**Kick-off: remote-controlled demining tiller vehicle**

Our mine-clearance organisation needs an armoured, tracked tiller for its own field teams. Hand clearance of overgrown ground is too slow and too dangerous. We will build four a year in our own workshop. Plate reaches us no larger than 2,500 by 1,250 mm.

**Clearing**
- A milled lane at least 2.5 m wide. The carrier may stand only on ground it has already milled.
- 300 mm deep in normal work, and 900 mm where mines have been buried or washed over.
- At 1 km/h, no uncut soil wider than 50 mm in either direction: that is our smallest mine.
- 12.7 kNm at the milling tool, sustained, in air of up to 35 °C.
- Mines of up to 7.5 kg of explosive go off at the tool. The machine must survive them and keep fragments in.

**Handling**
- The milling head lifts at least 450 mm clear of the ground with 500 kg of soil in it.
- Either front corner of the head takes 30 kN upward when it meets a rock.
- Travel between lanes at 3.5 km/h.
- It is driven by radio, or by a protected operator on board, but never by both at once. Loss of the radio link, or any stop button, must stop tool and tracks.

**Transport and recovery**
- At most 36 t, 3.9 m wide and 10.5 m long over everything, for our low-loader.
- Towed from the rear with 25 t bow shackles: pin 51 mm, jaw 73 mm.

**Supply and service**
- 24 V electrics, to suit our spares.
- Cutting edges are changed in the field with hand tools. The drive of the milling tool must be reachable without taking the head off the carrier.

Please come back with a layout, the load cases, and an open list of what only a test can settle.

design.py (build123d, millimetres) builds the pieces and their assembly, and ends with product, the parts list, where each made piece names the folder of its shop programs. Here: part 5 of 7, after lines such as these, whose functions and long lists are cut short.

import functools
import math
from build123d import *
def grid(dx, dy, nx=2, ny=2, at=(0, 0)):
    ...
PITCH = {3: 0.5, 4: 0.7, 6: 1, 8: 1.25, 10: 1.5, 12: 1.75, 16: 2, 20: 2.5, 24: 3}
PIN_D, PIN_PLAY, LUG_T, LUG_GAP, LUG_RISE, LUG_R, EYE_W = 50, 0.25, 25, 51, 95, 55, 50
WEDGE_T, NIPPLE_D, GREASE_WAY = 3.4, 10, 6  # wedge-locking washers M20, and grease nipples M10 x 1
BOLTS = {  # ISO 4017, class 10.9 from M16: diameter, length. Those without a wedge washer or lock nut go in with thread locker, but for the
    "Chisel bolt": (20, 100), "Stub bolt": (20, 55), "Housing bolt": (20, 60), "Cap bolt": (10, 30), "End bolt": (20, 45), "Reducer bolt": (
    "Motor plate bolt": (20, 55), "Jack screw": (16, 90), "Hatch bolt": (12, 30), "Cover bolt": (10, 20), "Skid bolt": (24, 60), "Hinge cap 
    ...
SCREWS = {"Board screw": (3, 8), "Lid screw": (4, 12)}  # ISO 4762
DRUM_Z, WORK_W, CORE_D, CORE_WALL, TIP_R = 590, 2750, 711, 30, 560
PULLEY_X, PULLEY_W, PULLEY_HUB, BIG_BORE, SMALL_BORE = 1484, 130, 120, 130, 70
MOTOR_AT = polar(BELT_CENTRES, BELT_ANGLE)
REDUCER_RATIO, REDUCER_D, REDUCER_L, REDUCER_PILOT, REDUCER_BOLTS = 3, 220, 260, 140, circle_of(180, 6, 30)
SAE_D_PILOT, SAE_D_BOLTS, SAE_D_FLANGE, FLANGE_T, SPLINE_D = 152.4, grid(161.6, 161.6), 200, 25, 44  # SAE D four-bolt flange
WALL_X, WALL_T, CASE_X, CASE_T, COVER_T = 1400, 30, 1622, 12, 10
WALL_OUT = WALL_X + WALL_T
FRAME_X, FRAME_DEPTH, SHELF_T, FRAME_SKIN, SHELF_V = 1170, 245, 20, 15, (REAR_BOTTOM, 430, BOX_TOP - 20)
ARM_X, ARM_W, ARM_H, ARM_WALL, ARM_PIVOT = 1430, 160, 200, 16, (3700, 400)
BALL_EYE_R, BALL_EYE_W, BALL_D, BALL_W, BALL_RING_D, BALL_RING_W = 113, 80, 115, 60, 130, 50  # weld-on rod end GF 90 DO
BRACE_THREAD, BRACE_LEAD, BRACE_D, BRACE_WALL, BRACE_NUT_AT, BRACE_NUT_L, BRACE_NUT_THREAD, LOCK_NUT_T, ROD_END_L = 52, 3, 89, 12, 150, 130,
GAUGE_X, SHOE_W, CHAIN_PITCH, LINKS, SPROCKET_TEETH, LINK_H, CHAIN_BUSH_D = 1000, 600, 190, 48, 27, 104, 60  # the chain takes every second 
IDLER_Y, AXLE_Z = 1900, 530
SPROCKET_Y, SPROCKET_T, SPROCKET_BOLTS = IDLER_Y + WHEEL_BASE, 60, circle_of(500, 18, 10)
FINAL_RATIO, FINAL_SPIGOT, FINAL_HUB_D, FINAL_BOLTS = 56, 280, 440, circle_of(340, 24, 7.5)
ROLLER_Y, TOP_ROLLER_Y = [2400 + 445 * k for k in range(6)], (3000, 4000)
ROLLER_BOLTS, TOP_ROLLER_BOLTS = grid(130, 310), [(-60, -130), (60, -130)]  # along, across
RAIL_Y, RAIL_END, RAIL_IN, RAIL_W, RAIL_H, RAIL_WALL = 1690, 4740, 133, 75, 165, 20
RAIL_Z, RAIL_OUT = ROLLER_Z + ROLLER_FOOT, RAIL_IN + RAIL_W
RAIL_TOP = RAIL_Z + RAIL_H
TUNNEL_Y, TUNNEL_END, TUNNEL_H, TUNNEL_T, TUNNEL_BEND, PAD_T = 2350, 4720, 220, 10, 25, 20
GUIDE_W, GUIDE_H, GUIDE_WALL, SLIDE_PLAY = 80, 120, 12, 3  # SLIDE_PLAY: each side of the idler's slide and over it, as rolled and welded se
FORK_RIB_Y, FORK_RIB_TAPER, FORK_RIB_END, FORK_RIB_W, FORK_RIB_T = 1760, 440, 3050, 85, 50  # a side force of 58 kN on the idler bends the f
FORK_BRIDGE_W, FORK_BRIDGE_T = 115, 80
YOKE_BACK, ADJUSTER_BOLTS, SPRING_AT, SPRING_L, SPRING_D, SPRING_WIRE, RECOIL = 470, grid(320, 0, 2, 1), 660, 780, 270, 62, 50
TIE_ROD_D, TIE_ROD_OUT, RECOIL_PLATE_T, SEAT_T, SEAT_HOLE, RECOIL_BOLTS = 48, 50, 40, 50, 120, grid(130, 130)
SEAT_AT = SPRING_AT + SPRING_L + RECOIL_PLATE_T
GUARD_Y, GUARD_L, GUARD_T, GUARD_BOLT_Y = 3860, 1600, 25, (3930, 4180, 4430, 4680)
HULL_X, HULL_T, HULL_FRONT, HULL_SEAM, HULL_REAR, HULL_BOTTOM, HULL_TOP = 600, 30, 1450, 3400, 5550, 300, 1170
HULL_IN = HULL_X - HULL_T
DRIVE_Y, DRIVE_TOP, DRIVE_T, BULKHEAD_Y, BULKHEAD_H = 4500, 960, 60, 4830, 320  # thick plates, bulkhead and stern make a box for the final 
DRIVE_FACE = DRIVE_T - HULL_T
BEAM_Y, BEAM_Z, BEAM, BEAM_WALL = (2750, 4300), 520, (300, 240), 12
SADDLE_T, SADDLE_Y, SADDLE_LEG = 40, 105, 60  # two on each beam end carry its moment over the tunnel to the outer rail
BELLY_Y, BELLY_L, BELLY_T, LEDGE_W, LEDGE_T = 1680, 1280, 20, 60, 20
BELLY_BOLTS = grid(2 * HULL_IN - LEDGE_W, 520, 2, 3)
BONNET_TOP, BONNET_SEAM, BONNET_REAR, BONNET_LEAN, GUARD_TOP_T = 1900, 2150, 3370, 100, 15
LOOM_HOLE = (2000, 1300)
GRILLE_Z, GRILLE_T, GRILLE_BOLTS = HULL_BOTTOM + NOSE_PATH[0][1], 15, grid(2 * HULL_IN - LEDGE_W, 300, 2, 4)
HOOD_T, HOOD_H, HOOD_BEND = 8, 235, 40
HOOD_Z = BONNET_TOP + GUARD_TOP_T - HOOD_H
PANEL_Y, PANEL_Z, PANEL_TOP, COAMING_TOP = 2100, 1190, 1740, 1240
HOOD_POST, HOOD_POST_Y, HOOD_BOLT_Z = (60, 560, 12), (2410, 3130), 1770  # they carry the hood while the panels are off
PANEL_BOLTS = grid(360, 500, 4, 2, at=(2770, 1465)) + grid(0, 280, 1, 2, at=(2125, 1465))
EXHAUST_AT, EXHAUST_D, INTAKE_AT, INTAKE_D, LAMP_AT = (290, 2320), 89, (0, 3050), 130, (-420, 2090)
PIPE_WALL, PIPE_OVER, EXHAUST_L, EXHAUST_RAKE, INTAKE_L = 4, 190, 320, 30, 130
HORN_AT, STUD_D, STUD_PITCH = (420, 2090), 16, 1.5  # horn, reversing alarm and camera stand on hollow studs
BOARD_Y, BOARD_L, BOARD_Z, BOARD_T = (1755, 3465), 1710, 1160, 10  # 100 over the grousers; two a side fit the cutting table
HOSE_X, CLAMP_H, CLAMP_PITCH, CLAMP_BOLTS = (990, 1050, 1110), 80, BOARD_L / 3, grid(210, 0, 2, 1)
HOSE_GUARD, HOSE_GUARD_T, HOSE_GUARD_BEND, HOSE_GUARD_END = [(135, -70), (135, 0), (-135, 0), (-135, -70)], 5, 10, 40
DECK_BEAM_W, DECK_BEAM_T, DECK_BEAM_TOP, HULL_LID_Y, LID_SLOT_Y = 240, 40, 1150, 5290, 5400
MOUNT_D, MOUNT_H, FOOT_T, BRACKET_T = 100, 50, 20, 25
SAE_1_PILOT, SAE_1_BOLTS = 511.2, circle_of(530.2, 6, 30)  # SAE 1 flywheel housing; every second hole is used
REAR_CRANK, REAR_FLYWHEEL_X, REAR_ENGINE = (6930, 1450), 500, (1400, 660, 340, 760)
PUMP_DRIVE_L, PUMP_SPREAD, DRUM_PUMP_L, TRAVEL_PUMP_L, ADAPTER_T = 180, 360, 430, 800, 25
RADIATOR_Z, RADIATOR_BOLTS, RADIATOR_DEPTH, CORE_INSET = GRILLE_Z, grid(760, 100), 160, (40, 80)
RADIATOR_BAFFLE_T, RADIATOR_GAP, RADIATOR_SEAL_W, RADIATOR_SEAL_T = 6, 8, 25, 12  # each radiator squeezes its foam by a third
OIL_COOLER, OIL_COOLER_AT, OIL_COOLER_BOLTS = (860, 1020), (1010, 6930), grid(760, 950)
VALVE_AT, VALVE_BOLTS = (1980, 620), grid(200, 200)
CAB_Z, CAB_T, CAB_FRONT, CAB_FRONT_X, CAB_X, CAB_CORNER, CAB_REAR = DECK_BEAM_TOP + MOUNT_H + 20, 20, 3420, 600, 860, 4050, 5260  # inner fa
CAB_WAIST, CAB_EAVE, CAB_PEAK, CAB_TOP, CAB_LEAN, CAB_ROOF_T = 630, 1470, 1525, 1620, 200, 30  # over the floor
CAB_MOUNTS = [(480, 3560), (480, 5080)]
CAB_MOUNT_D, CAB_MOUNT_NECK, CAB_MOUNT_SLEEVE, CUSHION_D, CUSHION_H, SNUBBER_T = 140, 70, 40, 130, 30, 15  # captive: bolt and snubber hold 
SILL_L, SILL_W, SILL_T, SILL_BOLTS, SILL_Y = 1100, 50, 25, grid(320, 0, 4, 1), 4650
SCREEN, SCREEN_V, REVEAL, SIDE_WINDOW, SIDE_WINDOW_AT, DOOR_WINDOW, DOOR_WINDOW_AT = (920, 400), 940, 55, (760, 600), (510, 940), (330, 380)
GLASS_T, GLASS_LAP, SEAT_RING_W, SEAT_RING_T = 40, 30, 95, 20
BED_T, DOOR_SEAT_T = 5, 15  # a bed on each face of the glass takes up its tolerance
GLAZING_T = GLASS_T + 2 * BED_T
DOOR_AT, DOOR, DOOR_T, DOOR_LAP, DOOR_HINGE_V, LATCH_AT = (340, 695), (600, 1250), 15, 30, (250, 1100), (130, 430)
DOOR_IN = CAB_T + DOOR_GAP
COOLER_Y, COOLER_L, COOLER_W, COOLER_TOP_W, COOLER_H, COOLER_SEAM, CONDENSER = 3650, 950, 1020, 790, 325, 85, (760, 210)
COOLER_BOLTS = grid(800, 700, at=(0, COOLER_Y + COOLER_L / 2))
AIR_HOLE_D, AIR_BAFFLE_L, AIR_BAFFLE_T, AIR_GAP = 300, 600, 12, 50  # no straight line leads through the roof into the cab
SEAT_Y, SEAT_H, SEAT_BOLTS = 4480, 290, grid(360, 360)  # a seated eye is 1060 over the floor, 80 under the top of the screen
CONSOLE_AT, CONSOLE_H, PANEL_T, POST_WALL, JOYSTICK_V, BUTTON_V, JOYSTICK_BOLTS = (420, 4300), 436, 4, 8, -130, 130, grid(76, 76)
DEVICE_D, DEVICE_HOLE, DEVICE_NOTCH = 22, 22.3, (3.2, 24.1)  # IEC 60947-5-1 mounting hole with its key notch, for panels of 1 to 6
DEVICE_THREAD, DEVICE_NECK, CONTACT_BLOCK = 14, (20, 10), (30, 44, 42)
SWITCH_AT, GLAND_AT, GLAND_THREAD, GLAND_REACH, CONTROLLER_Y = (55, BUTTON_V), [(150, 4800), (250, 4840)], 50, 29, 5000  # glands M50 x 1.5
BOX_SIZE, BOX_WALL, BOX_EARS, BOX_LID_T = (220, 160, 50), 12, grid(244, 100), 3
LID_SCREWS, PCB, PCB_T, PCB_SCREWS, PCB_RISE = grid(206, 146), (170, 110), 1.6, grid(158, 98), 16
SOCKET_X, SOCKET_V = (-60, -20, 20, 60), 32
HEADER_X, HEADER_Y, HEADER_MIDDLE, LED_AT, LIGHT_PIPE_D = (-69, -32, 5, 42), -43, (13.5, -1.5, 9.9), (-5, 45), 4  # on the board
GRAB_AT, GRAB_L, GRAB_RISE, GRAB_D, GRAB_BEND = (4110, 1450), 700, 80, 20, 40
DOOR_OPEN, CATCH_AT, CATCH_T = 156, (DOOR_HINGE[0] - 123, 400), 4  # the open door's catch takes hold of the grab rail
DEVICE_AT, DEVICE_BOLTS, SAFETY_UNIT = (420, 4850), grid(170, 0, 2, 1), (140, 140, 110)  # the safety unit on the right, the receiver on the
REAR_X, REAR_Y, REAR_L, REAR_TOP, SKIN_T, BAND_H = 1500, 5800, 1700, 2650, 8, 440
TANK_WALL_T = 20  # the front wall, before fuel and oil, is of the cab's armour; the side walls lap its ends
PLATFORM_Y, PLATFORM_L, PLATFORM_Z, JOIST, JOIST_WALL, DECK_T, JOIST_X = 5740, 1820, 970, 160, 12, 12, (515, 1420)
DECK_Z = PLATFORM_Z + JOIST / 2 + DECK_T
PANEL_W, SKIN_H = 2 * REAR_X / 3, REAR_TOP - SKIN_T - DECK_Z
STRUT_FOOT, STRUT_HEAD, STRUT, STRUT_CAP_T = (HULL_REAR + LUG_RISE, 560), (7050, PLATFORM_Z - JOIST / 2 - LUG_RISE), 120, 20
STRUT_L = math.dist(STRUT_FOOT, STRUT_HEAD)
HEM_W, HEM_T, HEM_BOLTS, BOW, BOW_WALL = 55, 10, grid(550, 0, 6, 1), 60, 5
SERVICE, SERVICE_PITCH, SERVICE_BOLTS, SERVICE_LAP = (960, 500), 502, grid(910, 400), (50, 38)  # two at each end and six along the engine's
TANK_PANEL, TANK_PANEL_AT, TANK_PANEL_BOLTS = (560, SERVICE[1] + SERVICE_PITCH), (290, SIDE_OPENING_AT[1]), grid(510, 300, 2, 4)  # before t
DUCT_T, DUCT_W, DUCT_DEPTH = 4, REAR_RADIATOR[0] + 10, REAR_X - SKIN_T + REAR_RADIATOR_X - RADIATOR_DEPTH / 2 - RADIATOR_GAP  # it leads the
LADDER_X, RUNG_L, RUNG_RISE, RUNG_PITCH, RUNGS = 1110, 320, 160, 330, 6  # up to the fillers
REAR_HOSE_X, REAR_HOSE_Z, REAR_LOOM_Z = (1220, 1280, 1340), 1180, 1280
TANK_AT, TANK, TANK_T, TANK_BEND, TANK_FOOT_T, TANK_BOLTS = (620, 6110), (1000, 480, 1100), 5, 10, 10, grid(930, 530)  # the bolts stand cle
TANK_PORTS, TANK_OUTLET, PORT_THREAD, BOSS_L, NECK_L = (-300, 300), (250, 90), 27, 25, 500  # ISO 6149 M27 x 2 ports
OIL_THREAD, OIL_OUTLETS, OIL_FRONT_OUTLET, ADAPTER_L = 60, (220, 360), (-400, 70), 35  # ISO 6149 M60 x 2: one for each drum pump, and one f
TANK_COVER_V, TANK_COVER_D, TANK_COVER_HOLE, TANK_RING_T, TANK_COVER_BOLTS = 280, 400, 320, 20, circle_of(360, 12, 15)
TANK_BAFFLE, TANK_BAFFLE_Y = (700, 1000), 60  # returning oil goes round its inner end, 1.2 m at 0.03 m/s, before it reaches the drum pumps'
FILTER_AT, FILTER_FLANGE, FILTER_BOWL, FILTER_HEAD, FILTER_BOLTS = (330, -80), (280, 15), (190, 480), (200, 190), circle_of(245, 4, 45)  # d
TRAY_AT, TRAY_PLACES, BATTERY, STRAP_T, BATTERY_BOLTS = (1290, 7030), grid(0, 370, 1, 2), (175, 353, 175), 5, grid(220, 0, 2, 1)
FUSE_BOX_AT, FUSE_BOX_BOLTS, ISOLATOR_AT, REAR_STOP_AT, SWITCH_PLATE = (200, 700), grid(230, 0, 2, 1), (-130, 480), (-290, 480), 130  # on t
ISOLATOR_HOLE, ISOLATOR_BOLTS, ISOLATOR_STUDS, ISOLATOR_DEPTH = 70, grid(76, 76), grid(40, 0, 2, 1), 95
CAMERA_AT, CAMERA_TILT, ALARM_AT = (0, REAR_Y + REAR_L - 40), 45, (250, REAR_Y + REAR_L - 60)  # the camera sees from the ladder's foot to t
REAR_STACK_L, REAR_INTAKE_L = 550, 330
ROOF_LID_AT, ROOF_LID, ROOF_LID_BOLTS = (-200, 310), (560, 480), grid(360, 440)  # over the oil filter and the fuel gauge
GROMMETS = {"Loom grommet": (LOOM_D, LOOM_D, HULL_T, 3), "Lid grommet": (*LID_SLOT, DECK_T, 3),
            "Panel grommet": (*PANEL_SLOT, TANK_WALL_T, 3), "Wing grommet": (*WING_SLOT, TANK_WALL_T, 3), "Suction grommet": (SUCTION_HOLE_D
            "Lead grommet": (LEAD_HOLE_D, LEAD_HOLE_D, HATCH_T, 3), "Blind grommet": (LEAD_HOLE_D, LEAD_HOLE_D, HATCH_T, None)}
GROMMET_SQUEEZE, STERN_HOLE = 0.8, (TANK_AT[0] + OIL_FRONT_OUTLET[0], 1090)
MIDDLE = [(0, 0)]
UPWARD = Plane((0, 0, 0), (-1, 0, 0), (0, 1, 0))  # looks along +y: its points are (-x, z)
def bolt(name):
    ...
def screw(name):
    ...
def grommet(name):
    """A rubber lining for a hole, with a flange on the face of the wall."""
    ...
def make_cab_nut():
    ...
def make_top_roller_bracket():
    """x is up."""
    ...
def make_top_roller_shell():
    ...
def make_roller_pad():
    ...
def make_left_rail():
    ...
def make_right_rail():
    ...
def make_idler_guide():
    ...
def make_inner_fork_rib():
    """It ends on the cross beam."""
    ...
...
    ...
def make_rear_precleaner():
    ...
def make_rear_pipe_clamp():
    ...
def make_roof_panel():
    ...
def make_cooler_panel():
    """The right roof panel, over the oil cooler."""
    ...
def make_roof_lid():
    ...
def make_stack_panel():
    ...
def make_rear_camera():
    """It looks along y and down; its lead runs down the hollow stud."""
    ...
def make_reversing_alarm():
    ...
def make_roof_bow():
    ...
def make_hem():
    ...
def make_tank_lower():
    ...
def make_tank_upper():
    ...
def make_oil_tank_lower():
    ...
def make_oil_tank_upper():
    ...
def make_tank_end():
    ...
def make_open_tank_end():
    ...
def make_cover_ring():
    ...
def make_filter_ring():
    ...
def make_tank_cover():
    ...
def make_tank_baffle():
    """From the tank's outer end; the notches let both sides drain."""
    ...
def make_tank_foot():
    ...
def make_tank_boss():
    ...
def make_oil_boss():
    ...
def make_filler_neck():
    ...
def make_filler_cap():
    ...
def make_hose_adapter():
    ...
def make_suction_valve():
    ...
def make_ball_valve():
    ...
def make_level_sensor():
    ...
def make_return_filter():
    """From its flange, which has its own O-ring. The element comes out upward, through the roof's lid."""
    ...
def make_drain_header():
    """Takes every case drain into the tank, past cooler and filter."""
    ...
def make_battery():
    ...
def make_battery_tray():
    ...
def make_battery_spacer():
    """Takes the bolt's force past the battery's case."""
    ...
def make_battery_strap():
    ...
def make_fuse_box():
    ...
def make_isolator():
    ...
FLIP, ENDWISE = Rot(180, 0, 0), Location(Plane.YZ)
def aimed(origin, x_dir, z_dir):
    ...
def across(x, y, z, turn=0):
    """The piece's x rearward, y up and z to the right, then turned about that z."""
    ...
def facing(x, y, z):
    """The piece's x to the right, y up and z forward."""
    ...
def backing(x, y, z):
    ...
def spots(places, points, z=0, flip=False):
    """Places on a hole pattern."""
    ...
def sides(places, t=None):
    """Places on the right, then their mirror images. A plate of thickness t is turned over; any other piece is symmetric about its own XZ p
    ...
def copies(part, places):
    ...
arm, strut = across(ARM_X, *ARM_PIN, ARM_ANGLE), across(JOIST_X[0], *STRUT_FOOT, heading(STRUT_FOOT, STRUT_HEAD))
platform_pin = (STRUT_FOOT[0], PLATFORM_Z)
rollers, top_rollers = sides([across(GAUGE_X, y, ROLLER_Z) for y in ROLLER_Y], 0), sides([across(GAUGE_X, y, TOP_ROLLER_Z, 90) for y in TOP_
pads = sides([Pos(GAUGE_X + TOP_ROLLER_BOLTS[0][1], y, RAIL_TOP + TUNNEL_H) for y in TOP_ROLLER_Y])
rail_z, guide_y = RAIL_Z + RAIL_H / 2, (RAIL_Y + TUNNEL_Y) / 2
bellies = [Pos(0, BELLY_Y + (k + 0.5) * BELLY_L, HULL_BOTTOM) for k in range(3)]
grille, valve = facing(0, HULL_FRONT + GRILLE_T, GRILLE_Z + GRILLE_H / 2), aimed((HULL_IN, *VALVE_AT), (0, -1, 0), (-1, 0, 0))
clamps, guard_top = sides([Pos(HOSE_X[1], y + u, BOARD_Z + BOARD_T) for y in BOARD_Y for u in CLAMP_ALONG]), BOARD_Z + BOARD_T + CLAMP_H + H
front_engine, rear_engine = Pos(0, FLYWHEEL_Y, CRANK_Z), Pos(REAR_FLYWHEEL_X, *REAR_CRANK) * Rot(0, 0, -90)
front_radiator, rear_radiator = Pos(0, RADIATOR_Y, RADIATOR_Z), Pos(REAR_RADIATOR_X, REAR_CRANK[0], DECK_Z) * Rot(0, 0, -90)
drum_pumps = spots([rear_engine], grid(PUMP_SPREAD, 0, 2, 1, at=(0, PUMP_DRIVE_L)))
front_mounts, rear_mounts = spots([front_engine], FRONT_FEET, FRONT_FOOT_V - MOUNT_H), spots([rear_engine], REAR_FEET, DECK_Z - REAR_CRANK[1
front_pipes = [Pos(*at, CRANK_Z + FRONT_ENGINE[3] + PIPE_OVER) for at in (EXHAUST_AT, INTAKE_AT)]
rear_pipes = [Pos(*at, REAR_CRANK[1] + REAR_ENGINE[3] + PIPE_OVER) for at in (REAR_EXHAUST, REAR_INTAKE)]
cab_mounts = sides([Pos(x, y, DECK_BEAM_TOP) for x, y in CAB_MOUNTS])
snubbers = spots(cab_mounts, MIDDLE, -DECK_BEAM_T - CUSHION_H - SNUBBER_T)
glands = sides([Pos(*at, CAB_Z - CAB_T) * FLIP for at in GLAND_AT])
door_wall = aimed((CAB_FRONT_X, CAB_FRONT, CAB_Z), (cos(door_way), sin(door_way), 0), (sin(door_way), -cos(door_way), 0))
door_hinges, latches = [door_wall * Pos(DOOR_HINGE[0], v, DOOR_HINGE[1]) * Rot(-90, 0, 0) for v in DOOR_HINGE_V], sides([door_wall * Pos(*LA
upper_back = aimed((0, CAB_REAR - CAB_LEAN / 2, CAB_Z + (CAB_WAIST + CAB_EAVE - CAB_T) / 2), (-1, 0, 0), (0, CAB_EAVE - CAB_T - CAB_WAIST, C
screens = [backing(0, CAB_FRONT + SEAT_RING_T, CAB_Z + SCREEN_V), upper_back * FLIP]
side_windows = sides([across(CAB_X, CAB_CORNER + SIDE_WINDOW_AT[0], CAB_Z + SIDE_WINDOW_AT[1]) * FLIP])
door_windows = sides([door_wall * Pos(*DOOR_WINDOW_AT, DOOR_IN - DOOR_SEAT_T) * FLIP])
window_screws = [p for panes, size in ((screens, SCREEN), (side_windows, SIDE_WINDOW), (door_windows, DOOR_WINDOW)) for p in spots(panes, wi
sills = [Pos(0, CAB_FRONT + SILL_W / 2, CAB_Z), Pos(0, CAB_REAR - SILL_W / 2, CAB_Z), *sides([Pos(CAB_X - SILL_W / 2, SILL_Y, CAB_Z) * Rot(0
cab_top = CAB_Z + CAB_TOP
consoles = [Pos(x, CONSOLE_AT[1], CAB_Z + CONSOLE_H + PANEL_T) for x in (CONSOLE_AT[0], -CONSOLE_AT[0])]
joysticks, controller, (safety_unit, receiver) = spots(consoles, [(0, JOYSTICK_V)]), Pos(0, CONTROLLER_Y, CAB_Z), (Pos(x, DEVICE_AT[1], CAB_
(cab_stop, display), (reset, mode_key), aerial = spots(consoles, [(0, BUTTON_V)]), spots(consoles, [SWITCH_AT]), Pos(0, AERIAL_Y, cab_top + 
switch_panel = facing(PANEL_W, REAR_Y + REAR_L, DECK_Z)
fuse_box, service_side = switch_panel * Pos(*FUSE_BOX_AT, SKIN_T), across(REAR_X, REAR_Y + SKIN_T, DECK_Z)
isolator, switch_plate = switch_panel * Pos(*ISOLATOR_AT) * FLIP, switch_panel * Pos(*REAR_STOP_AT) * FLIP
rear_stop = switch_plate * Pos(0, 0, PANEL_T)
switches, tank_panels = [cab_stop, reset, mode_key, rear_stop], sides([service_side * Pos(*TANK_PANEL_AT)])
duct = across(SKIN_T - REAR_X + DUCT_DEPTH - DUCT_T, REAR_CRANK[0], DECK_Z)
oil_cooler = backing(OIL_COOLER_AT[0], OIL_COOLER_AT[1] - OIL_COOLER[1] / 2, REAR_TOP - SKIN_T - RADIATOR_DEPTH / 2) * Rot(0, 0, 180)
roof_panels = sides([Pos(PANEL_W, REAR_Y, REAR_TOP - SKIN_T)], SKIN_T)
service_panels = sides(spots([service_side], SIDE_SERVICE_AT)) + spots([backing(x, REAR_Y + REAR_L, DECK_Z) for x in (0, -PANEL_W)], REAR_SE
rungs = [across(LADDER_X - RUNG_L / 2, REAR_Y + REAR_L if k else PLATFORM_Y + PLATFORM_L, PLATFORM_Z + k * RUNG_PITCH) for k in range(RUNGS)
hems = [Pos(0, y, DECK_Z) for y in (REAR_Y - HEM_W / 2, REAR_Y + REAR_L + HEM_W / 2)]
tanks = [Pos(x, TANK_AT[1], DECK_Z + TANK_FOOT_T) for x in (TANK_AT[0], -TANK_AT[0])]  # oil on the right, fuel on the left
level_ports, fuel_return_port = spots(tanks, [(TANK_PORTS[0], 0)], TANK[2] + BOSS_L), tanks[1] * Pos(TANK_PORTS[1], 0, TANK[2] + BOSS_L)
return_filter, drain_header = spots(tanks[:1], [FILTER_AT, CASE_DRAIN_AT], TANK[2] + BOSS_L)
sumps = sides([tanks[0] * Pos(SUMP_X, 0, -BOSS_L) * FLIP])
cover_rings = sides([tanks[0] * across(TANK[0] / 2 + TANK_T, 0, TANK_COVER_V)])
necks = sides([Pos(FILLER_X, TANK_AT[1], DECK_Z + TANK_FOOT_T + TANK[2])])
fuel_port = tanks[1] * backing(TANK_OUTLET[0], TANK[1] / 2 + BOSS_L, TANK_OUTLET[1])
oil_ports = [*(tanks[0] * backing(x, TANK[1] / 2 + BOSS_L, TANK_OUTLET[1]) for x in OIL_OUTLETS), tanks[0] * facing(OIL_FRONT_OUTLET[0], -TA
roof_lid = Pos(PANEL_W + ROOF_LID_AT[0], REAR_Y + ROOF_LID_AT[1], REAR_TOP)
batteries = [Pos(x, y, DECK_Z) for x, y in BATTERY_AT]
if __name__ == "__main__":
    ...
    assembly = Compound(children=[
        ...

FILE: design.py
        *copies(bolt("Roller bolt"), sides([Pos(GAUGE_X + v, y + u, RAIL_Z - 35) * FLIP for y in ROLLER_Y for u, v in ROLLER_BOLTS])),  # Roller bolt
        *copies(make_top_roller_bracket(), top_rollers),  # Top roller bracket
        *copies(make_top_roller_shell(), top_rollers),  # Top roller shell
        *copies(make_roller_pad(), pads),  # Roller pad
        *copies(bolt("Top roller bolt"), spots(pads, [(0, u) for u, v in TOP_ROLLER_BOLTS], PAD_T + 22)),  # Top roller bolt
        *copies(make_left_rail(), [Pos(x - RAIL_OUT, RAIL_Y, rail_z) for x in (GAUGE_X, -GAUGE_X)]),  # Left rail
        *copies(make_right_rail(), [Pos(x + RAIL_OUT, RAIL_Y, rail_z) * Rot(0, 180, 0) for x in (GAUGE_X, -GAUGE_X)]),  # Right rail
        *copies(make_idler_guide(), sides([aimed((GAUGE_X + s * RAIL_OUT, guide_y, RAIL_TOP + GUIDE_H), (-s, 0, 0), (0, -s, 0)) for s in (1, -1)], 0)),  # Idler guide
        *copies(make_inner_fork_rib(), sides([Pos(GAUGE_X - RAIL_OUT, FORK_RIB_Y, RAIL_TOP) * Rot(0, 180, 0)], FORK_RIB_T)),  # Inner fork rib
        *copies(make_outer_fork_rib(), sides([Pos(GAUGE_X + RAIL_OUT, FORK_RIB_Y, RAIL_TOP - FORK_RIB_T)], FORK_RIB_T)),  # Outer fork rib
        *copies(make_fork_bridge(), sides([facing(GAUGE_X, TUNNEL_Y + TUNNEL_T + FORK_BRIDGE_T, RAIL_TOP)], FORK_BRIDGE_T)),  # Fork bridge
        *copies(make_trunnion_tie(), sides([Pos(GAUGE_X, ARM_PIVOT[0], RAIL_TOP)])),  # Trunnion tie
        *copies(make_spring_tunnel(), [facing(x, TUNNEL_END, RAIL_TOP) for x in (GAUGE_X, -GAUGE_X)]),  # Spring tunnel
        *copies(make_saddle(), sides([facing(GAUGE_X, y + u + SADDLE_T / 2, RAIL_TOP) for y in BEAM_Y for u in (-SADDLE_Y, SADDLE_Y)], SADDLE_T)),  # Saddle
        *copies(make_sprocket_guard(), sides([across(GAUGE_X + RAIL_OUT, GUARD_Y, rail_z)], GUARD_T)),  # Sprocket guard
        *copies(bolt("Guard bolt"), sides([across(GAUGE_X + RAIL_OUT + GUARD_T, y, rail_z) for y in GUARD_BOLT_Y])),  # Guard bolt
        # Hull and bonnet
        *copies(make_cross_beam(), [across(0, y, BEAM_Z) for y in BEAM_Y]),  # Cross beam
        *copies(make_front_hull_side(), sides([across(HULL_IN, HULL_FRONT, HULL_BOTTOM)], HULL_T)),  # Front hull side
        *copies(make_rear_hull_side(), sides([across(HULL_IN, SPROCKET_Y, AXLE_Z)], HULL_T)),  # Rear hull side
        *copies(make_drive_plate(), sides([across(HULL_IN, SPROCKET_Y, AXLE_Z)], DRIVE_T)),  # Drive plate
        backing(0, BULKHEAD_Y, HULL_BOTTOM + BELLY_T + LEDGE_T) * make_drive_bulkhead(),  # Drive bulkhead-1
        across(-HULL_IN, HULL_FRONT, HULL_BOTTOM) * make_hull_nose(),  # Hull nose-1
        facing(0, HULL_REAR, HULL_BOTTOM) * make_hull_stern(),  # Hull stern-1
        Pos(0, HULL_LID_Y, HULL_TOP) * make_hull_lid(),  # Hull lid-1
        Pos(0, LID_SLOT_Y, HULL_TOP + DECK_T) * grommet("Lid grommet"),  # Lid grommet-1
        *copies(make_belly_ledge(), sides([bellies[1] * Pos(HULL_IN - LEDGE_W / 2, 0, BELLY_T)])),  # Belly ledge
        *copies(make_belly_guard(), bellies),  # Belly guard
        *copies(bolt("Belly bolt"), spots(bellies, BELLY_BOLTS, 0, True)),  # Belly bolt
        *copies(make_deck_beam(), [Pos(0, y, DECK_BEAM_TOP - DECK_BEAM_T) for x, y in CAB_MOUNTS]),  # Deck beam

        *copies(make_engine_bracket(), sides(spots(front_mounts[2:], MIDDLE, -BRACKET_T))),  # Engine bracket
        front_radiator * Pos(0, 0, -SHELF_T) * make_radiator_shelf(),  # Radiator shelf-1
        front_radiator * facing(0, RADIATOR_BAFFLE_T / 2, 0) * make_radiator_baffle(),  # Radiator baffle-1
        front_radiator * facing(0, 0, 0) * make_radiator_seal(),  # Radiator seal-1
        *copies(make_guard_side(), sides([across(HULL_IN, HULL_FRONT, HULL_TOP)], HULL_T)),  # Guard side
        *copies(grommet("Loom grommet"), sides([across(HULL_X, *LOOM_HOLE)])),  # Loom grommet
        Pos(0, HULL_FRONT - BONNET_LEAN, BONNET_TOP) * make_guard_top(),  # Guard top-1
        *copies(make_grille_post(), sides([grille * Pos(HULL_IN - LEDGE_W / 2, 0, -LEDGE_T)], LEDGE_T)),  # Grille post
        grille * make_grille(),  # Grille-1
        *copies(bolt("Grille bolt"), spots([grille], GRILLE_BOLTS, GRILLE_T)),  # Grille bolt
        *copies(make_hood_post(), sides([across(HULL_X - HOOD_T - HOOD_POST[2], y, COAMING_TOP) for y in HOOD_POST_Y], HOOD_POST[2])),  # Hood post
        facing(0, BONNET_REAR, HOOD_Z) * make_hood(),  # Hood-1
        *copies(make_engine_panel(), sides([across(HULL_X, PANEL_Y, PANEL_Z)], HOOD_T)),  # Engine panel
        *copies(bolt("Panel bolt"), sides([across(HULL_X + HOOD_T, y, z) for y, z in PANEL_BOLTS] + [across(HULL_X, y, HOOD_BOLT_Z) for y in HOOD_POST_Y])),  # Panel bolt
        front_pipes[0] * make_exhaust_stack(),  # Exhaust stack-1
        front_pipes[0] * make_stack_clamp(),  # Stack clamp-1
        front_pipes[1] * make_intake_pipe(),  # Intake pipe-1
        front_pipes[1] * make_intake_clamp(),  # Intake clamp-1
        front_pipes[1] * Pos(0, 0, INTAKE_L) * make_precleaner(),  # Precleaner-1
        Pos(*LAMP_AT, BONNET_TOP + GUARD_TOP_T) * make_work_lamp(),  # Work lamp-1
        Pos(*HORN_AT, BONNET_TOP + GUARD_TOP_T) * make_horn(),  # Horn-1
        *copies(make_running_board(), sides([facing(HULL_X, y + BOARD_L, BOARD_Z) for y in BOARD_Y], BOARD_L)),  # Running board
        *copies(make_hose_clamp(), clamps),  # Hose clamp
        *copies(make_hose_guard(), [way(x, BOARD_Y[1] + u, guard_top) for x in (HOSE_X[1], -HOSE_X[1]) for way, u in ((facing, -1), (backing, 1))]),  # Hose guard
        *copies(bolt("Clamp bolt"), spots(clamps, CLAMP_BOLTS, CLAMP_H + HOSE_GUARD_T)),  # Clamp bolt
        # Engines, pumps and valves
        front_engine * make_front_engine(),  # Front engine-1
        rear_engine * make_rear_engine(),  # Rear engine-1
        *copies(make_rubber_mount(), front_mounts + rear_mounts),  # Rubber mount
        *copies(bolt("Mount bolt"), spots(front_mounts + rear_mounts, MIDDLE, MOUNT_H + FOOT_T)),  # Mount bolt
        *copies(bolt("Bracket bolt"), spots(front_mounts, MIDDLE, -BRACKET_T, True)),  # Bracket bolt
        *copies(bolt("Deck mount bolt"), spots(rear_mounts, MIDDLE, -DECK_T, True)),  # Deck mount bolt
        front_engine * make_travel_pump(),  # Travel pump-1
        rear_engine * make_pump_drive(),  # Pump drive-1
        *copies(bolt("Bell bolt"), spots([p * Location(UPWARD) for p in (front_engine, rear_engine)], SAE_1_BOLTS, ADAPTER_T)),  # Bell bolt
        *copies(make_drum_pump(), drum_pumps),  # Drum pump
        front_radiator * make_front_radiator(),  # Front radiator-1
        rear_radiator * make_rear_radiator(),  # Rear radiator-1
        *copies(bolt("Front radiator bolt"), spots([front_radiator], RADIATOR_BOLTS, -SHELF_T, True)),  # Front radiator bolt
        *copies(bolt("Rear radiator bolt"), spots([rear_radiator], RADIATOR_BOLTS, -DECK_T, True)),  # Rear radiator bolt
        oil_cooler * make_oil_cooler(),  # Oil cooler-1
        *copies(bolt("Oil cooler bolt"), spots([Pos(*OIL_COOLER_AT, REAR_TOP)], OIL_COOLER_BOLTS)),  # Oil cooler bolt
        valve * make_valve_block(),  # Valve block-1
        *copies(bolt("Valve bolt"), spots([valve], VALVE_BOLTS, 15)),  # Valve bolt
        # Cab
        *copies(make_cab_floor(), sides([Pos(0, CAB_FRONT, CAB_Z - CAB_T)], CAB_T)),  # Cab floor
        *copies(make_cab_mount(), cab_mounts),  # Cab mount
        *copies(make_rebound_cushion(), spots(snubbers, MIDDLE, SNUBBER_T)),  # Rebound cushion
        *copies(make_snubber_washer(), snubbers),  # Snubber washer
        *copies(bolt("Cab bolt"), spots(cab_mounts, MIDDLE, MOUNT_H + CAB_T)),  # Cab bolt
        *copies(make_cab_nut(), spots(snubbers, MIDDLE, 0, True)),  # Cab nut
        *copies(make_loom_gland(), glands),  # Loom gland
        *copies(make_gland_nut(), spots(glands, MIDDLE, -CAB_T, True)),  # Gland nut
        facing(0, CAB_FRONT, CAB_Z) * make_cab_front(),  # Cab front-1
        *copies(make_door_wall(), sides([door_wall], CAB_T)),  # Door wall
        *copies(make_cab_side(), sides([across(CAB_X, CAB_CORNER, CAB_Z)], CAB_T)),  # Cab side
        backing(0, CAB_REAR, CAB_Z) * make_cab_lower_back(),  # Cab lower back-1
        upper_back * make_cab_upper_back(),  # Cab upper back-1
        *copies(make_cab_shoulder(), sides([Pos(CAB_FRONT_X, CAB_FRONT, CAB_Z + CAB_EAVE - CAB_T)], CAB_T)),  # Cab shoulder
        *copies(make_crown_side(), sides([across(CAB_FRONT_X - CAB_T, CAB_FRONT, CAB_Z + CAB_EAVE)], CAB_T)),  # Crown side
        facing(0, CAB_REAR - CAB_LEAN, CAB_Z + CAB_EAVE - CAB_T) * make_crown_back(),  # Crown back-1
        Pos(0, CAB_FRONT, cab_top) * make_cab_roof(),  # Cab roof-1
        Pos(0, COOLER_Y + COOLER_L / 2, cab_top - AIR_GAP - AIR_BAFFLE_T) * make_air_baffle(),  # Air baffle-1
        *copies(make_cab_sill(), sills),  # Cab sill
        *copies(bolt("Sill bolt"), spots(sills, SILL_BOLTS, -CAB_T, True)),  # Sill bolt
        *copies(make_grab_rail(), sides([Pos(CAB_X + CAB_T, *GRAB_AT)])),  # Grab rail
        *copies(make_door_seal(), sides([door_wall * Pos(*DOOR_AT, CAB_T)])),  # Door seal
        *copies(make_door(), sides([door_wall * Pos(0, 0, DOOR_IN)], DOOR_T)),  # Door
        *copies(make_hinge_post(), sides([p * Rot(0, 0, 90) * Rot(turn, 0, 0) for p, turn in zip(door_hinges, (0, 180))])),  # Hinge post
        *copies(make_hinge_socket(), sides([p * Rot(0, 0, 180) * Rot(turn, 0, 0) for p, turn in zip(door_hinges, (0, 180))])),  # Hinge socket
        *copies(make_latch_body(), latches),  # Latch body
        *copies(make_latch_tongue(), latches),  # Latch tongue
        *copies(make_door_handle(), latches),  # Door handle
        *copies(make_door_catch(), sides([door_wall * Pos(*CATCH_AT, DOOR_IN + DOOR_T)])),  # Door catch
        screens[0] * Pos(0, 0, -SEAT_RING_T) * make_screen_seat(),  # Screen seat-1
        *copies(make_door_seat(), spots(door_windows, MIDDLE, -DOOR_SEAT_T)),  # Door seat
        *copies(make_screen_bed(), screens + spots(screens, MIDDLE, BED_T + GLASS_T)),  # Screen bed
        *copies(make_screen_glass(), spots(screens, MIDDLE, BED_T)),  # Screen glass
        *copies(make_side_bed(), side_windows + spots(side_windows, MIDDLE, BED_T + GLASS_T)),  # Side bed
        *copies(make_side_glass(), spots(side_windows, MIDDLE, BED_T)),  # Side glass
        *copies(make_door_bed(), door_windows + spots(door_windows, MIDDLE, BED_T + GLASS_T)),  # Door bed
        *copies(make_door_glass(), spots(door_windows, MIDDLE, BED_T)),  # Door glass
        *copies(make_screen_frame(), spots(screens, MIDDLE, GLAZING_T)),  # Screen frame
        *copies(make_side_frame(), spots(side_windows, MIDDLE, GLAZING_T)),  # Side frame
        *copies(make_door_frame(), spots(door_windows, MIDDLE, GLAZING_T)),  # Door frame
        *copies(make_screen_pocket(), screens),  # Screen pocket
        *copies(make_side_pocket(), side_windows),  # Side pocket
        *copies(make_door_pocket(), door_windows),  # Door pocket
        *copies(bolt("Window bolt"), window_screws),  # Window bolt
        Pos(0, COOLER_Y, cab_top + CAB_ROOF_T) * make_cooler_hood(),  # Cooler hood-1
        Pos(0, COOLER_Y, cab_top + CAB_ROOF_T) * make_cooler_condenser(),  # Cooler condenser-1
        *copies(bolt("Cooler bolt"), spots([Pos()], COOLER_BOLTS, cab_top, True)),  # Cooler bolt
        Pos(0, SEAT_Y, CAB_Z) * make_seat(),  # Seat-1
        *copies(bolt("Seat bolt"), spots([Pos(0, SEAT_Y, CAB_Z)], SEAT_BOLTS, -CAB_T, True)),  # Seat bolt
        *copies(make_console_post(), spots(consoles, MIDDLE, -CONSOLE_H - PANEL_T)),  # Console post
        *copies(make_console_plate(), spots(consoles, MIDDLE, -PANEL_T)),  # Console plate
        *copies(make_joystick(), joysticks),  # Joystick
        *copies(make_stop_button(), [cab_stop, rear_stop]),  # Stop button
        display * make_display(),  # Display-1
        reset * make_reset_button(),  # Reset button-1
        mode_key * make_mode_key(),  # Mode key-1
        *copies(make_panel_nut(), spots([display, *switches], MIDDLE, -PANEL_T, True)),  # Panel nut
        *copies(make_contact_block(), spots(switches, MIDDLE, -DEVICE_THREAD, True)),  # Contact block
        safety_unit * make_safety_unit(),  # Safety unit-1
        receiver * make_receiver(),  # Receiver-1
        aerial * make_aerial(),  # Aerial-1
        *copies(bolt("Device bolt"), spots(joysticks, JOYSTICK_BOLTS, 4) + spots([safety_unit, receiver], DEVICE_BOLTS, 4) + spots([fuse_box], FUSE_BOX_BOLTS, 4)),  # Device bolt
        controller * make_controller_box(),  # Controller box-1
        *copies(bolt("Box bolt"), spots([controller], BOX_EARS, 8)),  # Box bolt
        controller * Pos(0, 0, PCB_RISE) * make_controller_board(),  # Controller board-1
        *copies(screw("Board screw"), spots([controller], PCB_SCREWS, PCB_RISE + PCB_T)),  # Board screw
        controller * Pos(0, 0, BOX_SIZE[2]) * make_controller_lid(),  # Controller lid-1
        controller * Pos(*LED_AT, BOX_SIZE[2] + BOX_LID_T) * make_light_pipe(),  # Light pipe-1
        *copies(screw("Lid screw"), spots([controller], LID_SCREWS, BOX_SIZE[2] + BOX_LID_T)),  # Lid screw
        *copies(make_controller_socket(), [controller * facing(x, -BOX_SIZE[1] / 2, SOCKET_V) for x in SOCKET_X]),  # Controller socket
        # Rear unit
        *copies(make_cross_joist(), [across(0, y, PLATFORM_Z) for y in (PLATFORM_Y + JOIST / 2, PLATFORM_Y + PLATFORM_L - JOIST / 2)]),  # Cross joist
        *copies(make_long_joist(), sides([facing(x, PLATFORM_Y + PLATFORM_L / 2, PLATFORM_Z) for x in JOIST_X])),  # Long joist
        *copies(make_strut_eye(), sides(spots([across(JOIST_X[0], *platform_pin, 180), strut * Rot(0, 0, 180), strut * Pos(STRUT_L, 0)], MIDDLE, -EYE_W / 2), EYE_W)),  # Strut eye
        *copies(make_strut_cap(), sides([strut * Pos(u, 0) * ENDWISE for u in (LUG_RISE, STRUT_L - LUG_RISE - STRUT_CAP_T)], STRUT_CAP_T)),  # Strut cap
        *copies(make_strut_tube(), sides([strut * Pos(LUG_RISE + STRUT_CAP_T, 0)], 0)),  # Strut tube
        Pos(-PANEL_W, PLATFORM_Y, DECK_Z - DECK_T) * make_left_deck(),  # Left deck-1
        Pos(0, PLATFORM_Y, DECK_Z - DECK_T) * make_middle_deck(),  # Middle deck-1
        Pos(PANEL_W, PLATFORM_Y, DECK_Z - DECK_T) * make_right_deck(),  # Right deck-1
        *copies(make_wing_panel(), sides([facing(PANEL_W, REAR_Y + TANK_WALL_T, DECK_Z)], TANK_WALL_T)),  # Wing panel
        facing(0, REAR_Y + TANK_WALL_T, DECK_Z) * make_loom_panel(),  # Loom panel-1
        facing(0, REAR_Y, REAR_LOOM_Z) * grommet("Panel grommet"),  # Panel grommet-1
        *copies(grommet("Wing grommet"), sides([facing(REAR_HOSE_X[1], REAR_Y, REAR_HOSE_Z)])),  # Wing grommet
        *copies(grommet("Suction grommet"), [backing(STERN_HOLE[0], HULL_REAR, STERN_HOLE[1]), oil_ports[2] * Pos(0, 0, oil_ports[2].position.Y - REAR_Y)]),  # Suction grommet
        *copies(make_vent_panel(), [facing(x, REAR_Y + REAR_L, DECK_Z) for x in (0, -PANEL_W)]),  # Vent panel
        switch_panel * make_switch_panel(),  # Switch panel-1
        switch_plate * make_switch_plate(),  # Switch plate-1
        *copies(make_side_band(), sides([service_side * Pos(0, SKIN_H - BAND_H, -SKIN_T)], SKIN_T)),  # Side band
        *copies(make_service_frame(), sides([service_side * Pos(0, 0, -SKIN_T)], SKIN_T)),  # Service frame
        *copies(make_service_panel(), service_panels),  # Service panel
        *copies(make_tank_panel(), tank_panels),  # Tank panel
        *copies(bolt("Service bolt"), spots(service_panels, SERVICE_BOLTS, SKIN_T) + spots(tank_panels, TANK_PANEL_BOLTS, SKIN_T) + sides(spots([roof_lid], ROOF_LID_BOLTS, SKIN_T))),  # Service bolt
        duct * make_radiator_duct(),  # Radiator duct-1
        *copies(make_duct_side(), [facing(SKIN_T - REAR_X, REAR_CRANK[0] + v, DECK_Z) for v in (DUCT_T - DUCT_W / 2, DUCT_W / 2)]),  # Duct side
        duct * Pos(0, 0, DUCT_T) * make_duct_seal(),  # Duct seal-1
        *copies(make_rung(), rungs),  # Rung
        across(LADDER_X - RUNG_L / 2, PLATFORM_Y + PLATFORM_L - JOIST / 2, PLATFORM_Z - JOIST / 2, -90) * make_step(),  # Step-1
        roof_panels[0] * make_cooler_panel(),  # Cooler panel-1
        roof_panels[1] * make_roof_panel(),  # Roof panel-1
        *copies(make_roof_lid(), sides([roof_lid])),  # Roof lid
        Pos(0, REAR_Y, REAR_TOP - SKIN_T) * make_stack_panel(),  # Stack panel-1
        Pos(*CAMERA_AT, REAR_TOP) * make_rear_camera(),  # Rear camera-1
        Pos(*ALARM_AT, REAR_TOP) * Rot(0, 0, 180) * make_reversing_alarm(),  # Reversing alarm-1
        rear_pipes[0] * make_rear_stack(),  # Rear stack-1
        rear_pipes[1] * make_rear_intake(),  # Rear intake-1
        *copies(make_rear_pipe_clamp(), rear_pipes),  # Rear pipe clamp
        rear_pipes[1] * Pos(0, 0, REAR_INTAKE_L) * make_rear_precleaner(),  # Rear precleaner-1
        *copies(make_roof_bow(), sides([facing(PANEL_W / 2, REAR_Y + (REAR_L + TANK_WALL_T - SKIN_T) / 2, REAR_TOP - SKIN_T - BOW / 2)])),  # Roof bow
        *copies(make_hem(), hems),  # Hem
        *copies(bolt("Hem bolt"), spots(hems, HEM_BOLTS, HEM_T)),  # Hem bolt
        tanks[0] * across(-TANK[0] / 2, 0, 0) * make_oil_tank_lower(),  # Oil tank lower-1
        tanks[0] * across(-TANK[0] / 2, 0, 0) * make_oil_tank_upper(),  # Oil tank upper-1
        tanks[1] * across(-TANK[0] / 2, 0, 0) * make_tank_lower(),  # Tank lower-1
        tanks[1] * across(-TANK[0] / 2, 0, 0) * make_tank_upper(),  # Tank upper-1
        *copies(make_tank_end(), sides([tanks[0] * across(-TANK[0] / 2, 0, TANK[2] / 2) * FLIP])),  # Tank end
        *copies(make_open_tank_end(), sides([tanks[0] * across(TANK[0] / 2, 0, TANK[2] / 2)], TANK_T)),  # Open tank end
        tanks[0] * facing(TANK[0] / 2, TANK_BAFFLE_Y + TANK_T, TANK_T) * make_tank_baffle(),  # Tank baffle-1
        *copies(make_cover_ring(), cover_rings),  # Cover ring
        *copies(make_tank_cover(), spots(cover_rings, MIDDLE, TANK_RING_T)),  # Tank cover
        *copies(bolt("Tank cover bolt"), spots(cover_rings, TANK_COVER_BOLTS, TANK_RING_T + COVER_T)),  # Tank cover bolt
        *copies(make_tank_foot(), spots(tanks, [(u, 0) for u, v in TANK_BOLTS if v > 0], -TANK_FOOT_T)),  # Tank foot
        *copies(bolt("Tank bolt"), spots(tanks, TANK_BOLTS)),  # Tank bolt
        *copies(make_tank_boss(), [*level_ports, fuel_return_port, fuel_port, *sumps]),  # Tank boss
        *copies(make_oil_boss(), [*oil_ports, drain_header]),  # Oil boss
        *copies(make_filler_neck(), necks),  # Filler neck
        *copies(make_filler_cap(), spots(necks, MIDDLE, NECK_L)),  # Filler cap
        *copies(make_level_sensor(), level_ports),  # Level sensor
        return_filter * Pos(0, 0, -BOSS_L) * make_filter_ring(),  # Filter ring-1
        return_filter * make_return_filter(),  # Return filter-1
        *copies(bolt("Filter bolt"), spots([return_filter], FILTER_BOLTS, FILTER_FLANGE[1])),  # Filter bolt
        drain_header * make_drain_header(),  # Drain header-1
        fuel_return_port * make_hose_adapter(),  # Hose adapter-1
        *copies(make_ball_valve(), [fuel_port, *sumps]),  # Ball valve
        *copies(make_suction_valve(), oil_ports),  # Suction valve
        Pos(*TRAY_AT, DECK_Z) * make_battery_tray(),  # Battery tray-1
        *copies(make_battery(), batteries),  # Battery
        *copies(make_battery_spacer(), spots(batteries, BATTERY_BOLTS, DECK_T)),  # Battery spacer
        *copies(make_battery_strap(), spots(batteries, MIDDLE, BATTERY[2])),  # Battery strap
        *copies(bolt("Battery bolt"), spots(batteries, BATTERY_BOLTS, BATTERY[2] + STRAP_T)),  # Battery bolt
        fuse_box * make_fuse_box(),  # Fuse box-1
        isolator * make_isolator(),  # Isolator-1
        *copies(bolt("Isolator bolt"), spots([isolator], ISOLATOR_BOLTS, 4)),  # Isolator bolt
    ])

    # ---- The copies by name
    place_of, room_of, of_kind = {}, {}, {}
    for child in assembly.children:
        name = f"{child.label}-{len(of_kind.setdefault(child.label, [])) + 1}"
        of_kind[child.label].append(name)
        place_of[name], room_of[name] = Plane(child.location), child.bounding_box(optimal=False)

    def hand(copy):
        return -1 if room_of[copy].center().X < -1 else 1

    def pick(kinds, side=0, near=None, within=150):
        """The copies of some kinds: on one side (1 right, -1 left), and near an axis that runs across at (y, z)."""
        return [c for kind in kinds.split(", ") for c in of_kind[kind]
                if side in (0, hand(c)) and (near is None or math.dist(near, (place_of[c].origin.Y, place_of[c].origin.Z)) < within)]

    def lifted(at):
        return (at[0], DRUM_Z + at[1])

    DRUM_AXIS, MOTOR_AXIS, SPROCKET_AXIS = lifted((0, 0)), lifted(MOTOR_AT), (SPROCKET_Y, AXLE_Z)
    SIDES = ((1, "right"), (-1, "left"))

    # ---- Pieces
    YELLOW, DARK, BARE, GREY = "#cf8f14 paint", "#3a342c paint", "steel", "#6c7076 paint"
    S355, S235, CRMO, WEAR = "structural steel S355", "mild steel S235", "alloy steel 42CrMo4", "wear steel 450 HB"

    def made(material, finish, kinds):
        return {kind: {"folder": kind.lower().replace(" ", "_"), "material": material, "finish": finish} for kind in kinds.split(", ")}

    def bought(name, finish, kilograms, threads=(), material="steel"):
        return {"bought": name, "finish": finish, "material": material, "grams": round(kilograms * 1000), **({"threads": list(threads)} if threads else {})}

    def thread(points, d, start, end, plane=Plane.XY, pitch=None, male=False):
        return [{"male": male, "d": d, "pitch": pitch or PITCH[d], "from": plane.from_local_coords((u, v, start)), "to": plane.from_local_coords((u, v, end))} for u, v in points]

    MOTOR = "axial piston motor 160 cm3, 420 bar, SAE D"
    REDUCER = "planetary reducer 3:1, 3.3 kNm"
    FINAL = "planetary final drive gearbox 56:1, 55 kNm, with spring-applied wet brake and disconnect cap in the hub"
    LIFT = "hydraulic cylinder 100/60 x 1020, 250 bar, with cardan ring, spherical eye, counterbalance valve, hand pump couplings on both chambers and position sensor"
    FLAP_RAM = "hydraulic cylinder 80/45 x 410, 250 bar, with pilot check valve"
    PORT, OIL_PORT = (thread(MIDDLE, d, 0, -19, pitch=2, male=True) for d in (PORT_THREAD, OIL_THREAD))
    WEDGE = bought("wedge-locking washer pair M20, 21.4 x 30.7 x 3.4", "zinc steel", 0.01)
    BEARING = "spherical roller bearing 23028-2CS5, sealed and greased"
    ROD_END = "weld-on rod end GF 90 DO with spherical plain bearing"
    # 1790 N/mm: 233 kN as fitted, which is more than twice a track's pull of 110 kN; 322 kN or 716 MPa at the stop; solid at 682. Its grease cylinder takes up 60 of the chain's wear
    RECOIL_UNIT = "preloaded track recoil unit with grease adjuster; spring 62 x 270 of 51CrV4, free length 910, 9 active coils"
    CAB_MOUNT = "captive two-piece cab mount 140 with steel sleeve, M24"

    PANEL_DEVICE = thread(MIDDLE, DEVICE_D, -PANEL_T, -DEVICE_THREAD, pitch=1.5, male=True)
    STUD, ROOF_STUD = (thread(MIDDLE, STUD_D, 0, -wall, pitch=STUD_PITCH, male=True) for wall in (GUARD_TOP_T, SKIN_T))
    pieces = {
        **made(S355, DARK, "Drum tube, Drum disc, Drum hub, Wrap ring, Balance weight, Tool holder, Baffle, Left rail, Right rail, Idler guide, Spring seat, Trunnion tie, Roller pad, Console post, Console plate, "
                           "Inner fork rib, Outer fork rib, Screen pocket, Side pocket, Door pocket, Screen frame, Side frame, Door frame, Battery tray, Battery strap, Exhaust stack, Intake pipe, Rear stack, Rear intake"),
        **made(S355, YELLOW, "Bearing housing, Bearing cap, Motor plate, Jack block, Pickup bracket, Box side, Lock ear, Flap stop, Middle roof, Outer roof, Hatch, Rear wall, Frame shelf, Lower web, Lift web, "
                             "Upper web, Lower back, Upper back, Lower side back, Upper side back, Upper rim, Lower rim, Case wall, Belt cover, Side patch, Nose plate, Deflector, Deflector gusset, Skid flange, Skid web, "
                             "Flap plate, Hinge strap, Flap lip, Flap rib, Flap rail, Lower gusset, Upper gusset, Lock lug, Flap lug, Flap bracket, Flap knuckle, Roof knuckle, Middle knuckle, Hinge cap, "
                             "Hinge pin, Lock guide, Lug, Arm lug, Arm tube, Arm cap, Arm eye, Cross tube, Cross flange, Trunnion pad, Lower brace nut, Upper brace nut, Brace tube, Yoke tube, Yoke plug, Inner cheek, Outer cheek, "
                             "Spring tunnel, Saddle, Fork bridge, Sprocket guard, Cross beam, Front hull side, Rear hull side, Drive plate, Drive bulkhead, Hull nose, Hull stern, Hull lid, Belly ledge, Belly guard, Deck beam, Engine bracket, "
                             "Radiator shelf, Radiator baffle, Guard side, Guard top, Grille post, Grille, Hood post, Hood, Engine panel, Running board, Hose guard, "
                             "Cab sill, Air baffle, Radiator duct, Duct side, Switch plate, Tank panel, Cooler panel, Cross joist, Long joist, Strut eye, Strut cap, Strut tube, "
                             "Left deck, Middle deck, Right deck, Vent panel, Switch panel, Side band, Service frame, Service panel, Roof panel, Roof lid, Stack panel, Roof bow, Hem"),
        **made(S355, "#8a5a12 paint", "Screen seat, Door seat"),
        **made(WEAR, YELLOW, "Cab floor, Cab front, Door wall, Cab side, Cab lower back, Cab upper back, Cab shoulder, Crown side, Crown back, Cab roof, Door, Wing panel, Loom panel"),
        **made(S355, "zinc steel", "Pulley retainer, End washer, Pin washer, Locating ring, Arm shim, Cross shim, Labyrinth ring, Battery spacer, Snubber washer"),
        **made(S235, YELLOW, "Grab rail, Cover handle, Rung, Step"),
        **made(S235, GREY, "Tank lower, Tank upper, Oil tank lower, Oil tank upper, Tank end, Open tank end, Tank baffle, Cover ring, Tank cover, Filter ring, Tank foot, Tank boss, Oil boss, Filler neck"),
        **made(CRMO, "blackened steel", "Chisel, Stub shaft, Pulley spacer, Lock pin, Pin, Arm pin, Trunnion"),
        **made(WEAR, BARE, "Right skid, Left skid"),
        **made("steel C45", DARK, "Sprocket"),
        **made("phosphor bronze", "bronze", "Arm bush, Cheek bush"),
        **made("aluminium 6061-T6", "aluminium", "Controller box, Controller lid"),
        **made("FR4", "green", "Controller board"),
        **{name: {"bought": f"ISO4017 M{d}x{length}"} for name, (d, length) in BOLTS.items()},
        **{name: {"bought": f"ISO4762 M{d}x{length}"} for name, (d, length) in SCREWS.items()},
        **{name: {"bought": f"rubber grommet for a hole of {length} x {width}", "finish": "black rubber", "material": "rubber EPDM"} for name, (length, width, depth, wall) in GROMMETS.items()},
        "Slot washer": {"bought": "ISO7089 M20"},
        "Jack nut": {"bought": "ISO4032 M16"},
        "Frame nut": {"bought": "ISO4032 M20"},
        "Cab nut": {"bought": "ISO4032 M24"},
        "Chisel washer": WEDGE,
        "Wedge washer": WEDGE,
        "Grease nipple": bought("grease nipple DIN 71412 A M10 x 1", "zinc steel", 0.007, thread(MIDDLE, NIPPLE_D, 0, -7, pitch=1, male=True)),
        "Remote nipple": bought("grease nipple DIN 71412 A on a bulkhead fitting M10 x 1 for a 6 mm line", "zinc steel", 0.02, thread(MIDDLE, NIPPLE_D, 0, -CASE_T, pitch=1, male=True)),
        "Grease fitting": bought("fitting M10 x 1 for a 6 mm grease line", "zinc steel", 0.02, thread(MIDDLE, NIPPLE_D, 0, -7, pitch=1, male=True)),
        "Chisel tip": {"bought": "tungsten carbide brazing tip 85 x 35 x 12, three segments on a copper-cored braze shim", "finish": BARE, "material": "tungsten carbide"},
        "Shaft seal": bought("shaft seal DIN 3760 160 x 190 x 15", "black rubber", 0.2, material="rubber NBR"),
        "Bearing outer": bought(BEARING, BARE, 2.2),
        "Bearing inner": bought(BEARING, BARE, 4.4),
        "Drum key": bought("parallel key DIN 6885 A 32 x 18 x 100", BARE, 0.42),
        "Motor key": bought("parallel key DIN 6885 A 20 x 12 x 100", BARE, 0.18),
        "Drum pulley": bought("toothed pulley 14M-112S-125", "blackened steel", 70),
        "Motor pulley": bought("toothed pulley 14M-38S-125", "blackened steel", 15),
        "Toothed belt": bought("toothed belt 14MGT-2590-125", "black rubber", 2.6, material="rubber"),
        "Reducer case": bought(REDUCER, GREY, 48, thread(REDUCER_BOLTS, 16, 0, -32) + thread(SAE_D_BOLTS, 20, -REDUCER_L, 35 - REDUCER_L)),
        "Reducer output": bought(REDUCER, BARE, 13, thread(MIDDLE, 20, PULLEY_X - WALL_OUT + PULLEY_HUB - 2, PULLEY_X - WALL_OUT + PULLEY_HUB - 44)),
        "Reducer sun": bought(REDUCER, BARE, 4),
        "Motor case": bought(MOTOR, "#202226 paint", 33),
        "Motor shaft": bought(MOTOR, BARE, 13),
        "Speed pickup": bought("inductive speed sensor M12, 24 V", "nickel", 0.06, thread(MIDDLE, 12, 0, -50, pitch=1, male=True)),
        "Depth sensor": bought("radar distance sensor 80 GHz, 0.1 to 5 m, CAN, IP69K, 24 V 2 W", "#202226 paint", 1.1, material="aluminium"),
        "Cover peg": bought("locating pin 16 x 40 with M12 stud", "zinc steel", 0.07, thread(MIDDLE, 12, 0, -CASE_T, male=True)),
        "Hose grommet": bought("hose grommet 46 x 64", "black rubber", 0.09, material="rubber EPDM"),
        "Flap barrel": bought(FLAP_RAM, YELLOW, 17),
        "Flap rod": bought(FLAP_RAM, "chrome", 10),
        "Lift barrel": bought(LIFT, "#e2bd6c paint", 62),
        "Lift rod": bought(LIFT, "chrome", 34),
        "Ball eye": bought(ROD_END, YELLOW, 23, thread(MIDDLE, NIPPLE_D, BALL_EYE_R, BALL_EYE_R - 15, UPWARD, 1)),
        "Eye ball": bought(ROD_END, BARE, 1.5),
        "Lower rod end": bought("rod end 50, M52 x 3", "zinc steel", 5.8, thread(MIDDLE, BRACE_THREAD, ROD_END_L, 70, Plane.YZ, BRACE_LEAD, True)),
        "Upper rod end": bought("rod end 50, M52 x 3 left hand", "zinc steel", 5.8, thread(MIDDLE, BRACE_THREAD, ROD_END_L, 70, Plane.YZ, BRACE_LEAD, True)),
        "Lock nut": bought("thin nut DIN 439 M52 x 3", "zinc steel", 0.7, thread(MIDDLE, BRACE_THREAD, 0, LOCK_NUT_T, pitch=BRACE_LEAD)),
        "Track chain": bought("track chain, pitch 190, 48 links with 600 mm grouser shoes", DARK, 1750),
        "Final drive case": bought(FINAL, YELLOW, 220, thread(FINAL_BOLTS, 20, DRIVE_FACE, DRIVE_FACE + 38) + thread(SAE_D_BOLTS, 20, -HULL_T, 5)),
        "Final drive hub": bought(FINAL, YELLOW, 210, thread(SPROCKET_BOLTS, 20, GAUGE_X - SPROCKET_T / 2 - HULL_X, GAUGE_X - SPROCKET_T / 2 - HULL_X - 30)),
        "Final drive sun": bought(FINAL, BARE, 20),
        "Idler wheel": bought("track idler 700 with slide blocks and yoke", YELLOW, 230),
        "Idler carrier": bought("track idler 700 with slide blocks and yoke", DARK, 90, thread([(v, u) for u, v in ADJUSTER_BOLTS], 20, YOKE_BACK, YOKE_BACK - 38, Plane.YZ)),
        "Track adjuster": bought(RECOIL_UNIT, DARK, 75, thread(MIDDLE, TIE_ROD_D, SEAT_AT + TIE_ROD_OUT, SEAT_AT - 10, pitch=5, male=True)),
        "Recoil spring": bought(RECOIL_UNIT, DARK, 165, material="spring steel"),
        "Recoil plate": bought(RECOIL_UNIT, DARK, 18, thread(RECOIL_BOLTS, 16, 0, -RECOIL_PLATE_T)),
        "Recoil nut": bought(RECOIL_UNIT, "zinc steel", 0.9, thread(MIDDLE, TIE_ROD_D, 0, 38, pitch=5)),
        "Roller shaft": bought("oil-filled track roller 200", DARK, 15),
        "Roller shell": bought("oil-filled track roller 200", YELLOW, 42),
        "Top roller bracket": bought("carrier roller 150 with bracket", DARK, 7),
        "Top roller shell": bought("carrier roller 150 with bracket", YELLOW, 24),
        "Precleaner": bought("air precleaner for a 130 mm pipe, with band clamp", GREY, 4),
        "Rear precleaner": bought("air precleaner for a 152 mm pipe, with band clamp", GREY, 4.5),
        "Stack clamp": bought("wide band pipe clamp 89", "stainless steel", 0.4, material="stainless steel 304"),
        "Intake clamp": bought("wide band pipe clamp 130", "stainless steel", 0.55, material="stainless steel 304"),
        "Rear pipe clamp": bought("wide band pipe clamp 152", "stainless steel", 0.65, material="stainless steel 304"),
        "Work lamp": bought("work lamp 24 V 48 W on a stalk", GREY, 1.2, STUD, "aluminium"),
        "Horn": bought("electric horn 24 V 48 W, 112 dB, on an M16 x 1.5 stud", "#202226 paint", 0.4, STUD),
        "Reversing alarm": bought("reversing alarm 24 V 12 W, 107 dB, IP69K, on an M16 x 1.5 stud", "black plastic", 0.35, ROOF_STUD, "PA6"),
        "Rear camera": bought("reversing camera, 130 by 100 degrees, IP69K, 24 V 3 W, on an M16 x 1.5 stalk", "#202226 paint", 0.7, ROOF_STUD, "aluminium"),
        "Hose clamp": bought("triple hose clamp DIN 3015, 48 mm", "black plastic", 0.5, material="PP"),
        "Front engine": bought("diesel engine 160 kW, SAE 1, with air cleaner, silencer, starter and 24 V 100 A load-dump-clamped alternator", "#3c4a44 paint", 850, thread(SAE_1_BOLTS, 10, 0, -25, UPWARD)),
        "Rear engine": bought("diesel engine 400 kW, SAE 1, with water-cooled charge air, air cleaner, silencer and 24 V starter", "#3c4a44 paint", 1250, thread(SAE_1_BOLTS, 10, 0, -25, UPWARD)),
        "Rubber mount": bought("rubber-metal mount 100 x 50, M16", "black rubber", 0.8, thread(MIDDLE, 16, 0, 23) + thread(MIDDLE, 16, MOUNT_H, MOUNT_H - 23)),
        "Cab mount": bought(CAB_MOUNT, "black rubber", 2.4),
        "Rebound cushion": bought(CAB_MOUNT, "black rubber", 0.45, material="rubber NR"),
        "Travel pump": bought("tandem variable pump 2 x 125 cm3, 420 bar, with charge pump, brake release valve and double gear pump 45 + 22 cm3, 24 V control", "#202226 paint", 210),
        "Pump drive": bought("pump splitter drive, SAE 1 to 2 x SAE D", GREY, 170,
                             thread([(x + u, v) for x, y in grid(PUMP_SPREAD, 0, 2, 1) for u, v in SAE_D_BOLTS], 20, PUMP_DRIVE_L, PUMP_DRIVE_L - 35, UPWARD)),
        "Drum pump": bought("reversible variable pump 250 cm3, 420 bar, SAE D, with cross-port relief valves, loop flushing valve and charge and fan pump, 24 V control", "#202226 paint", 155),
        "Front radiator": bought("radiator and oil cooler 980 x 900 with hydraulic fan", "#1a1a1a paint", 130, thread(RADIATOR_BOLTS, 12, 0, 25), "aluminium"),
        "Rear radiator": bought("radiator 1080 x 1540, 260 kW, with hydraulic pusher fan 980, 7.2 m3/s", "#1a1a1a paint", 240, thread(RADIATOR_BOLTS, 12, 0, 25), "aluminium"),
        "Oil cooler": bought("oil cooler 860 x 1020, 2 kW/K at 220 l/min, with bypass valve and hydraulic pusher fan 760, 3.4 m3/s", "#1a1a1a paint", 95, thread(OIL_COOLER_BOLTS, 12, 0, -25, OIL_COOLER_FACE), "aluminium"),
        **{name: {"bought": "self-adhesive EPDM foam strip 25 x 12", "finish": "black rubber", "material": "foam"} for name in ("Radiator seal", "Duct seal")},
        "Valve block": bought("two-section proportional valve with 210 bar relief, 100 l/min, 24 V coils 1.2 A", "zinc steel", 28),
        "Hinge post": bought("weld-on hinge 140", YELLOW, 0.42),
        "Hinge socket": bought("weld-on hinge 140", YELLOW, 0.28),
        "Latch body": bought("weld-on quarter-turn door latch with detent", "zinc steel", 0.45),
        "Latch tongue": bought("weld-on quarter-turn door latch with detent", "zinc steel", 0.8),
        "Door handle": bought("door lever for a 12 mm square, with clamp screw", "#202226 paint", 0.6),
        "Door catch": bought("weld-on slam catch for a 20 mm bar, 3 kN", "zinc steel", 0.4),
        "Screen glass": bought("ballistic laminated glass 980 x 460 x 40", "#10140f glass", 42, material="glass"),
        "Side glass": bought("ballistic laminated glass 820 x 660 x 40", "#10140f glass", 50, material="glass"),
        "Door glass": bought("ballistic laminated glass 390 x 440 x 40", "#10140f glass", 16, material="glass"),
        **{f"{kind} bed": {"bought": f"polyurethane glazing bead 30 x 5, round an opening of {w} x {h}", "finish": "black rubber", "material": "rubber"}
           for kind, (w, h) in (("Screen", SCREEN), ("Side", SIDE_WINDOW), ("Door", DOOR_WINDOW))},
        "Door seal": {"bought": "self-adhesive EPDM foam strip 22 x 6", "finish": "black rubber", "material": "foam"},
        "Loom gland": bought("cable gland M50 x 1.5 with long thread and multi-hole seal", "nickel", 0.35, thread(MIDDLE, GLAND_THREAD, 0, -GLAND_REACH, pitch=1.5, male=True), "brass"),
        "Gland nut": bought("lock nut M50 x 1.5 for a cable gland", "nickel", 0.05, thread(MIDDLE, GLAND_THREAD, 0, 6, pitch=1.5), "brass"),
        "Cooler hood": bought("roof air conditioner 24 V 1200 W", "#e4e4e2 plastic", 38, thread([(x, y - COOLER_Y) for x, y in COOLER_BOLTS], 12, 0, 25), "ABS"),
        "Cooler condenser": bought("roof air conditioner 24 V 1200 W", "#555c6c paint", 9, material="aluminium"),
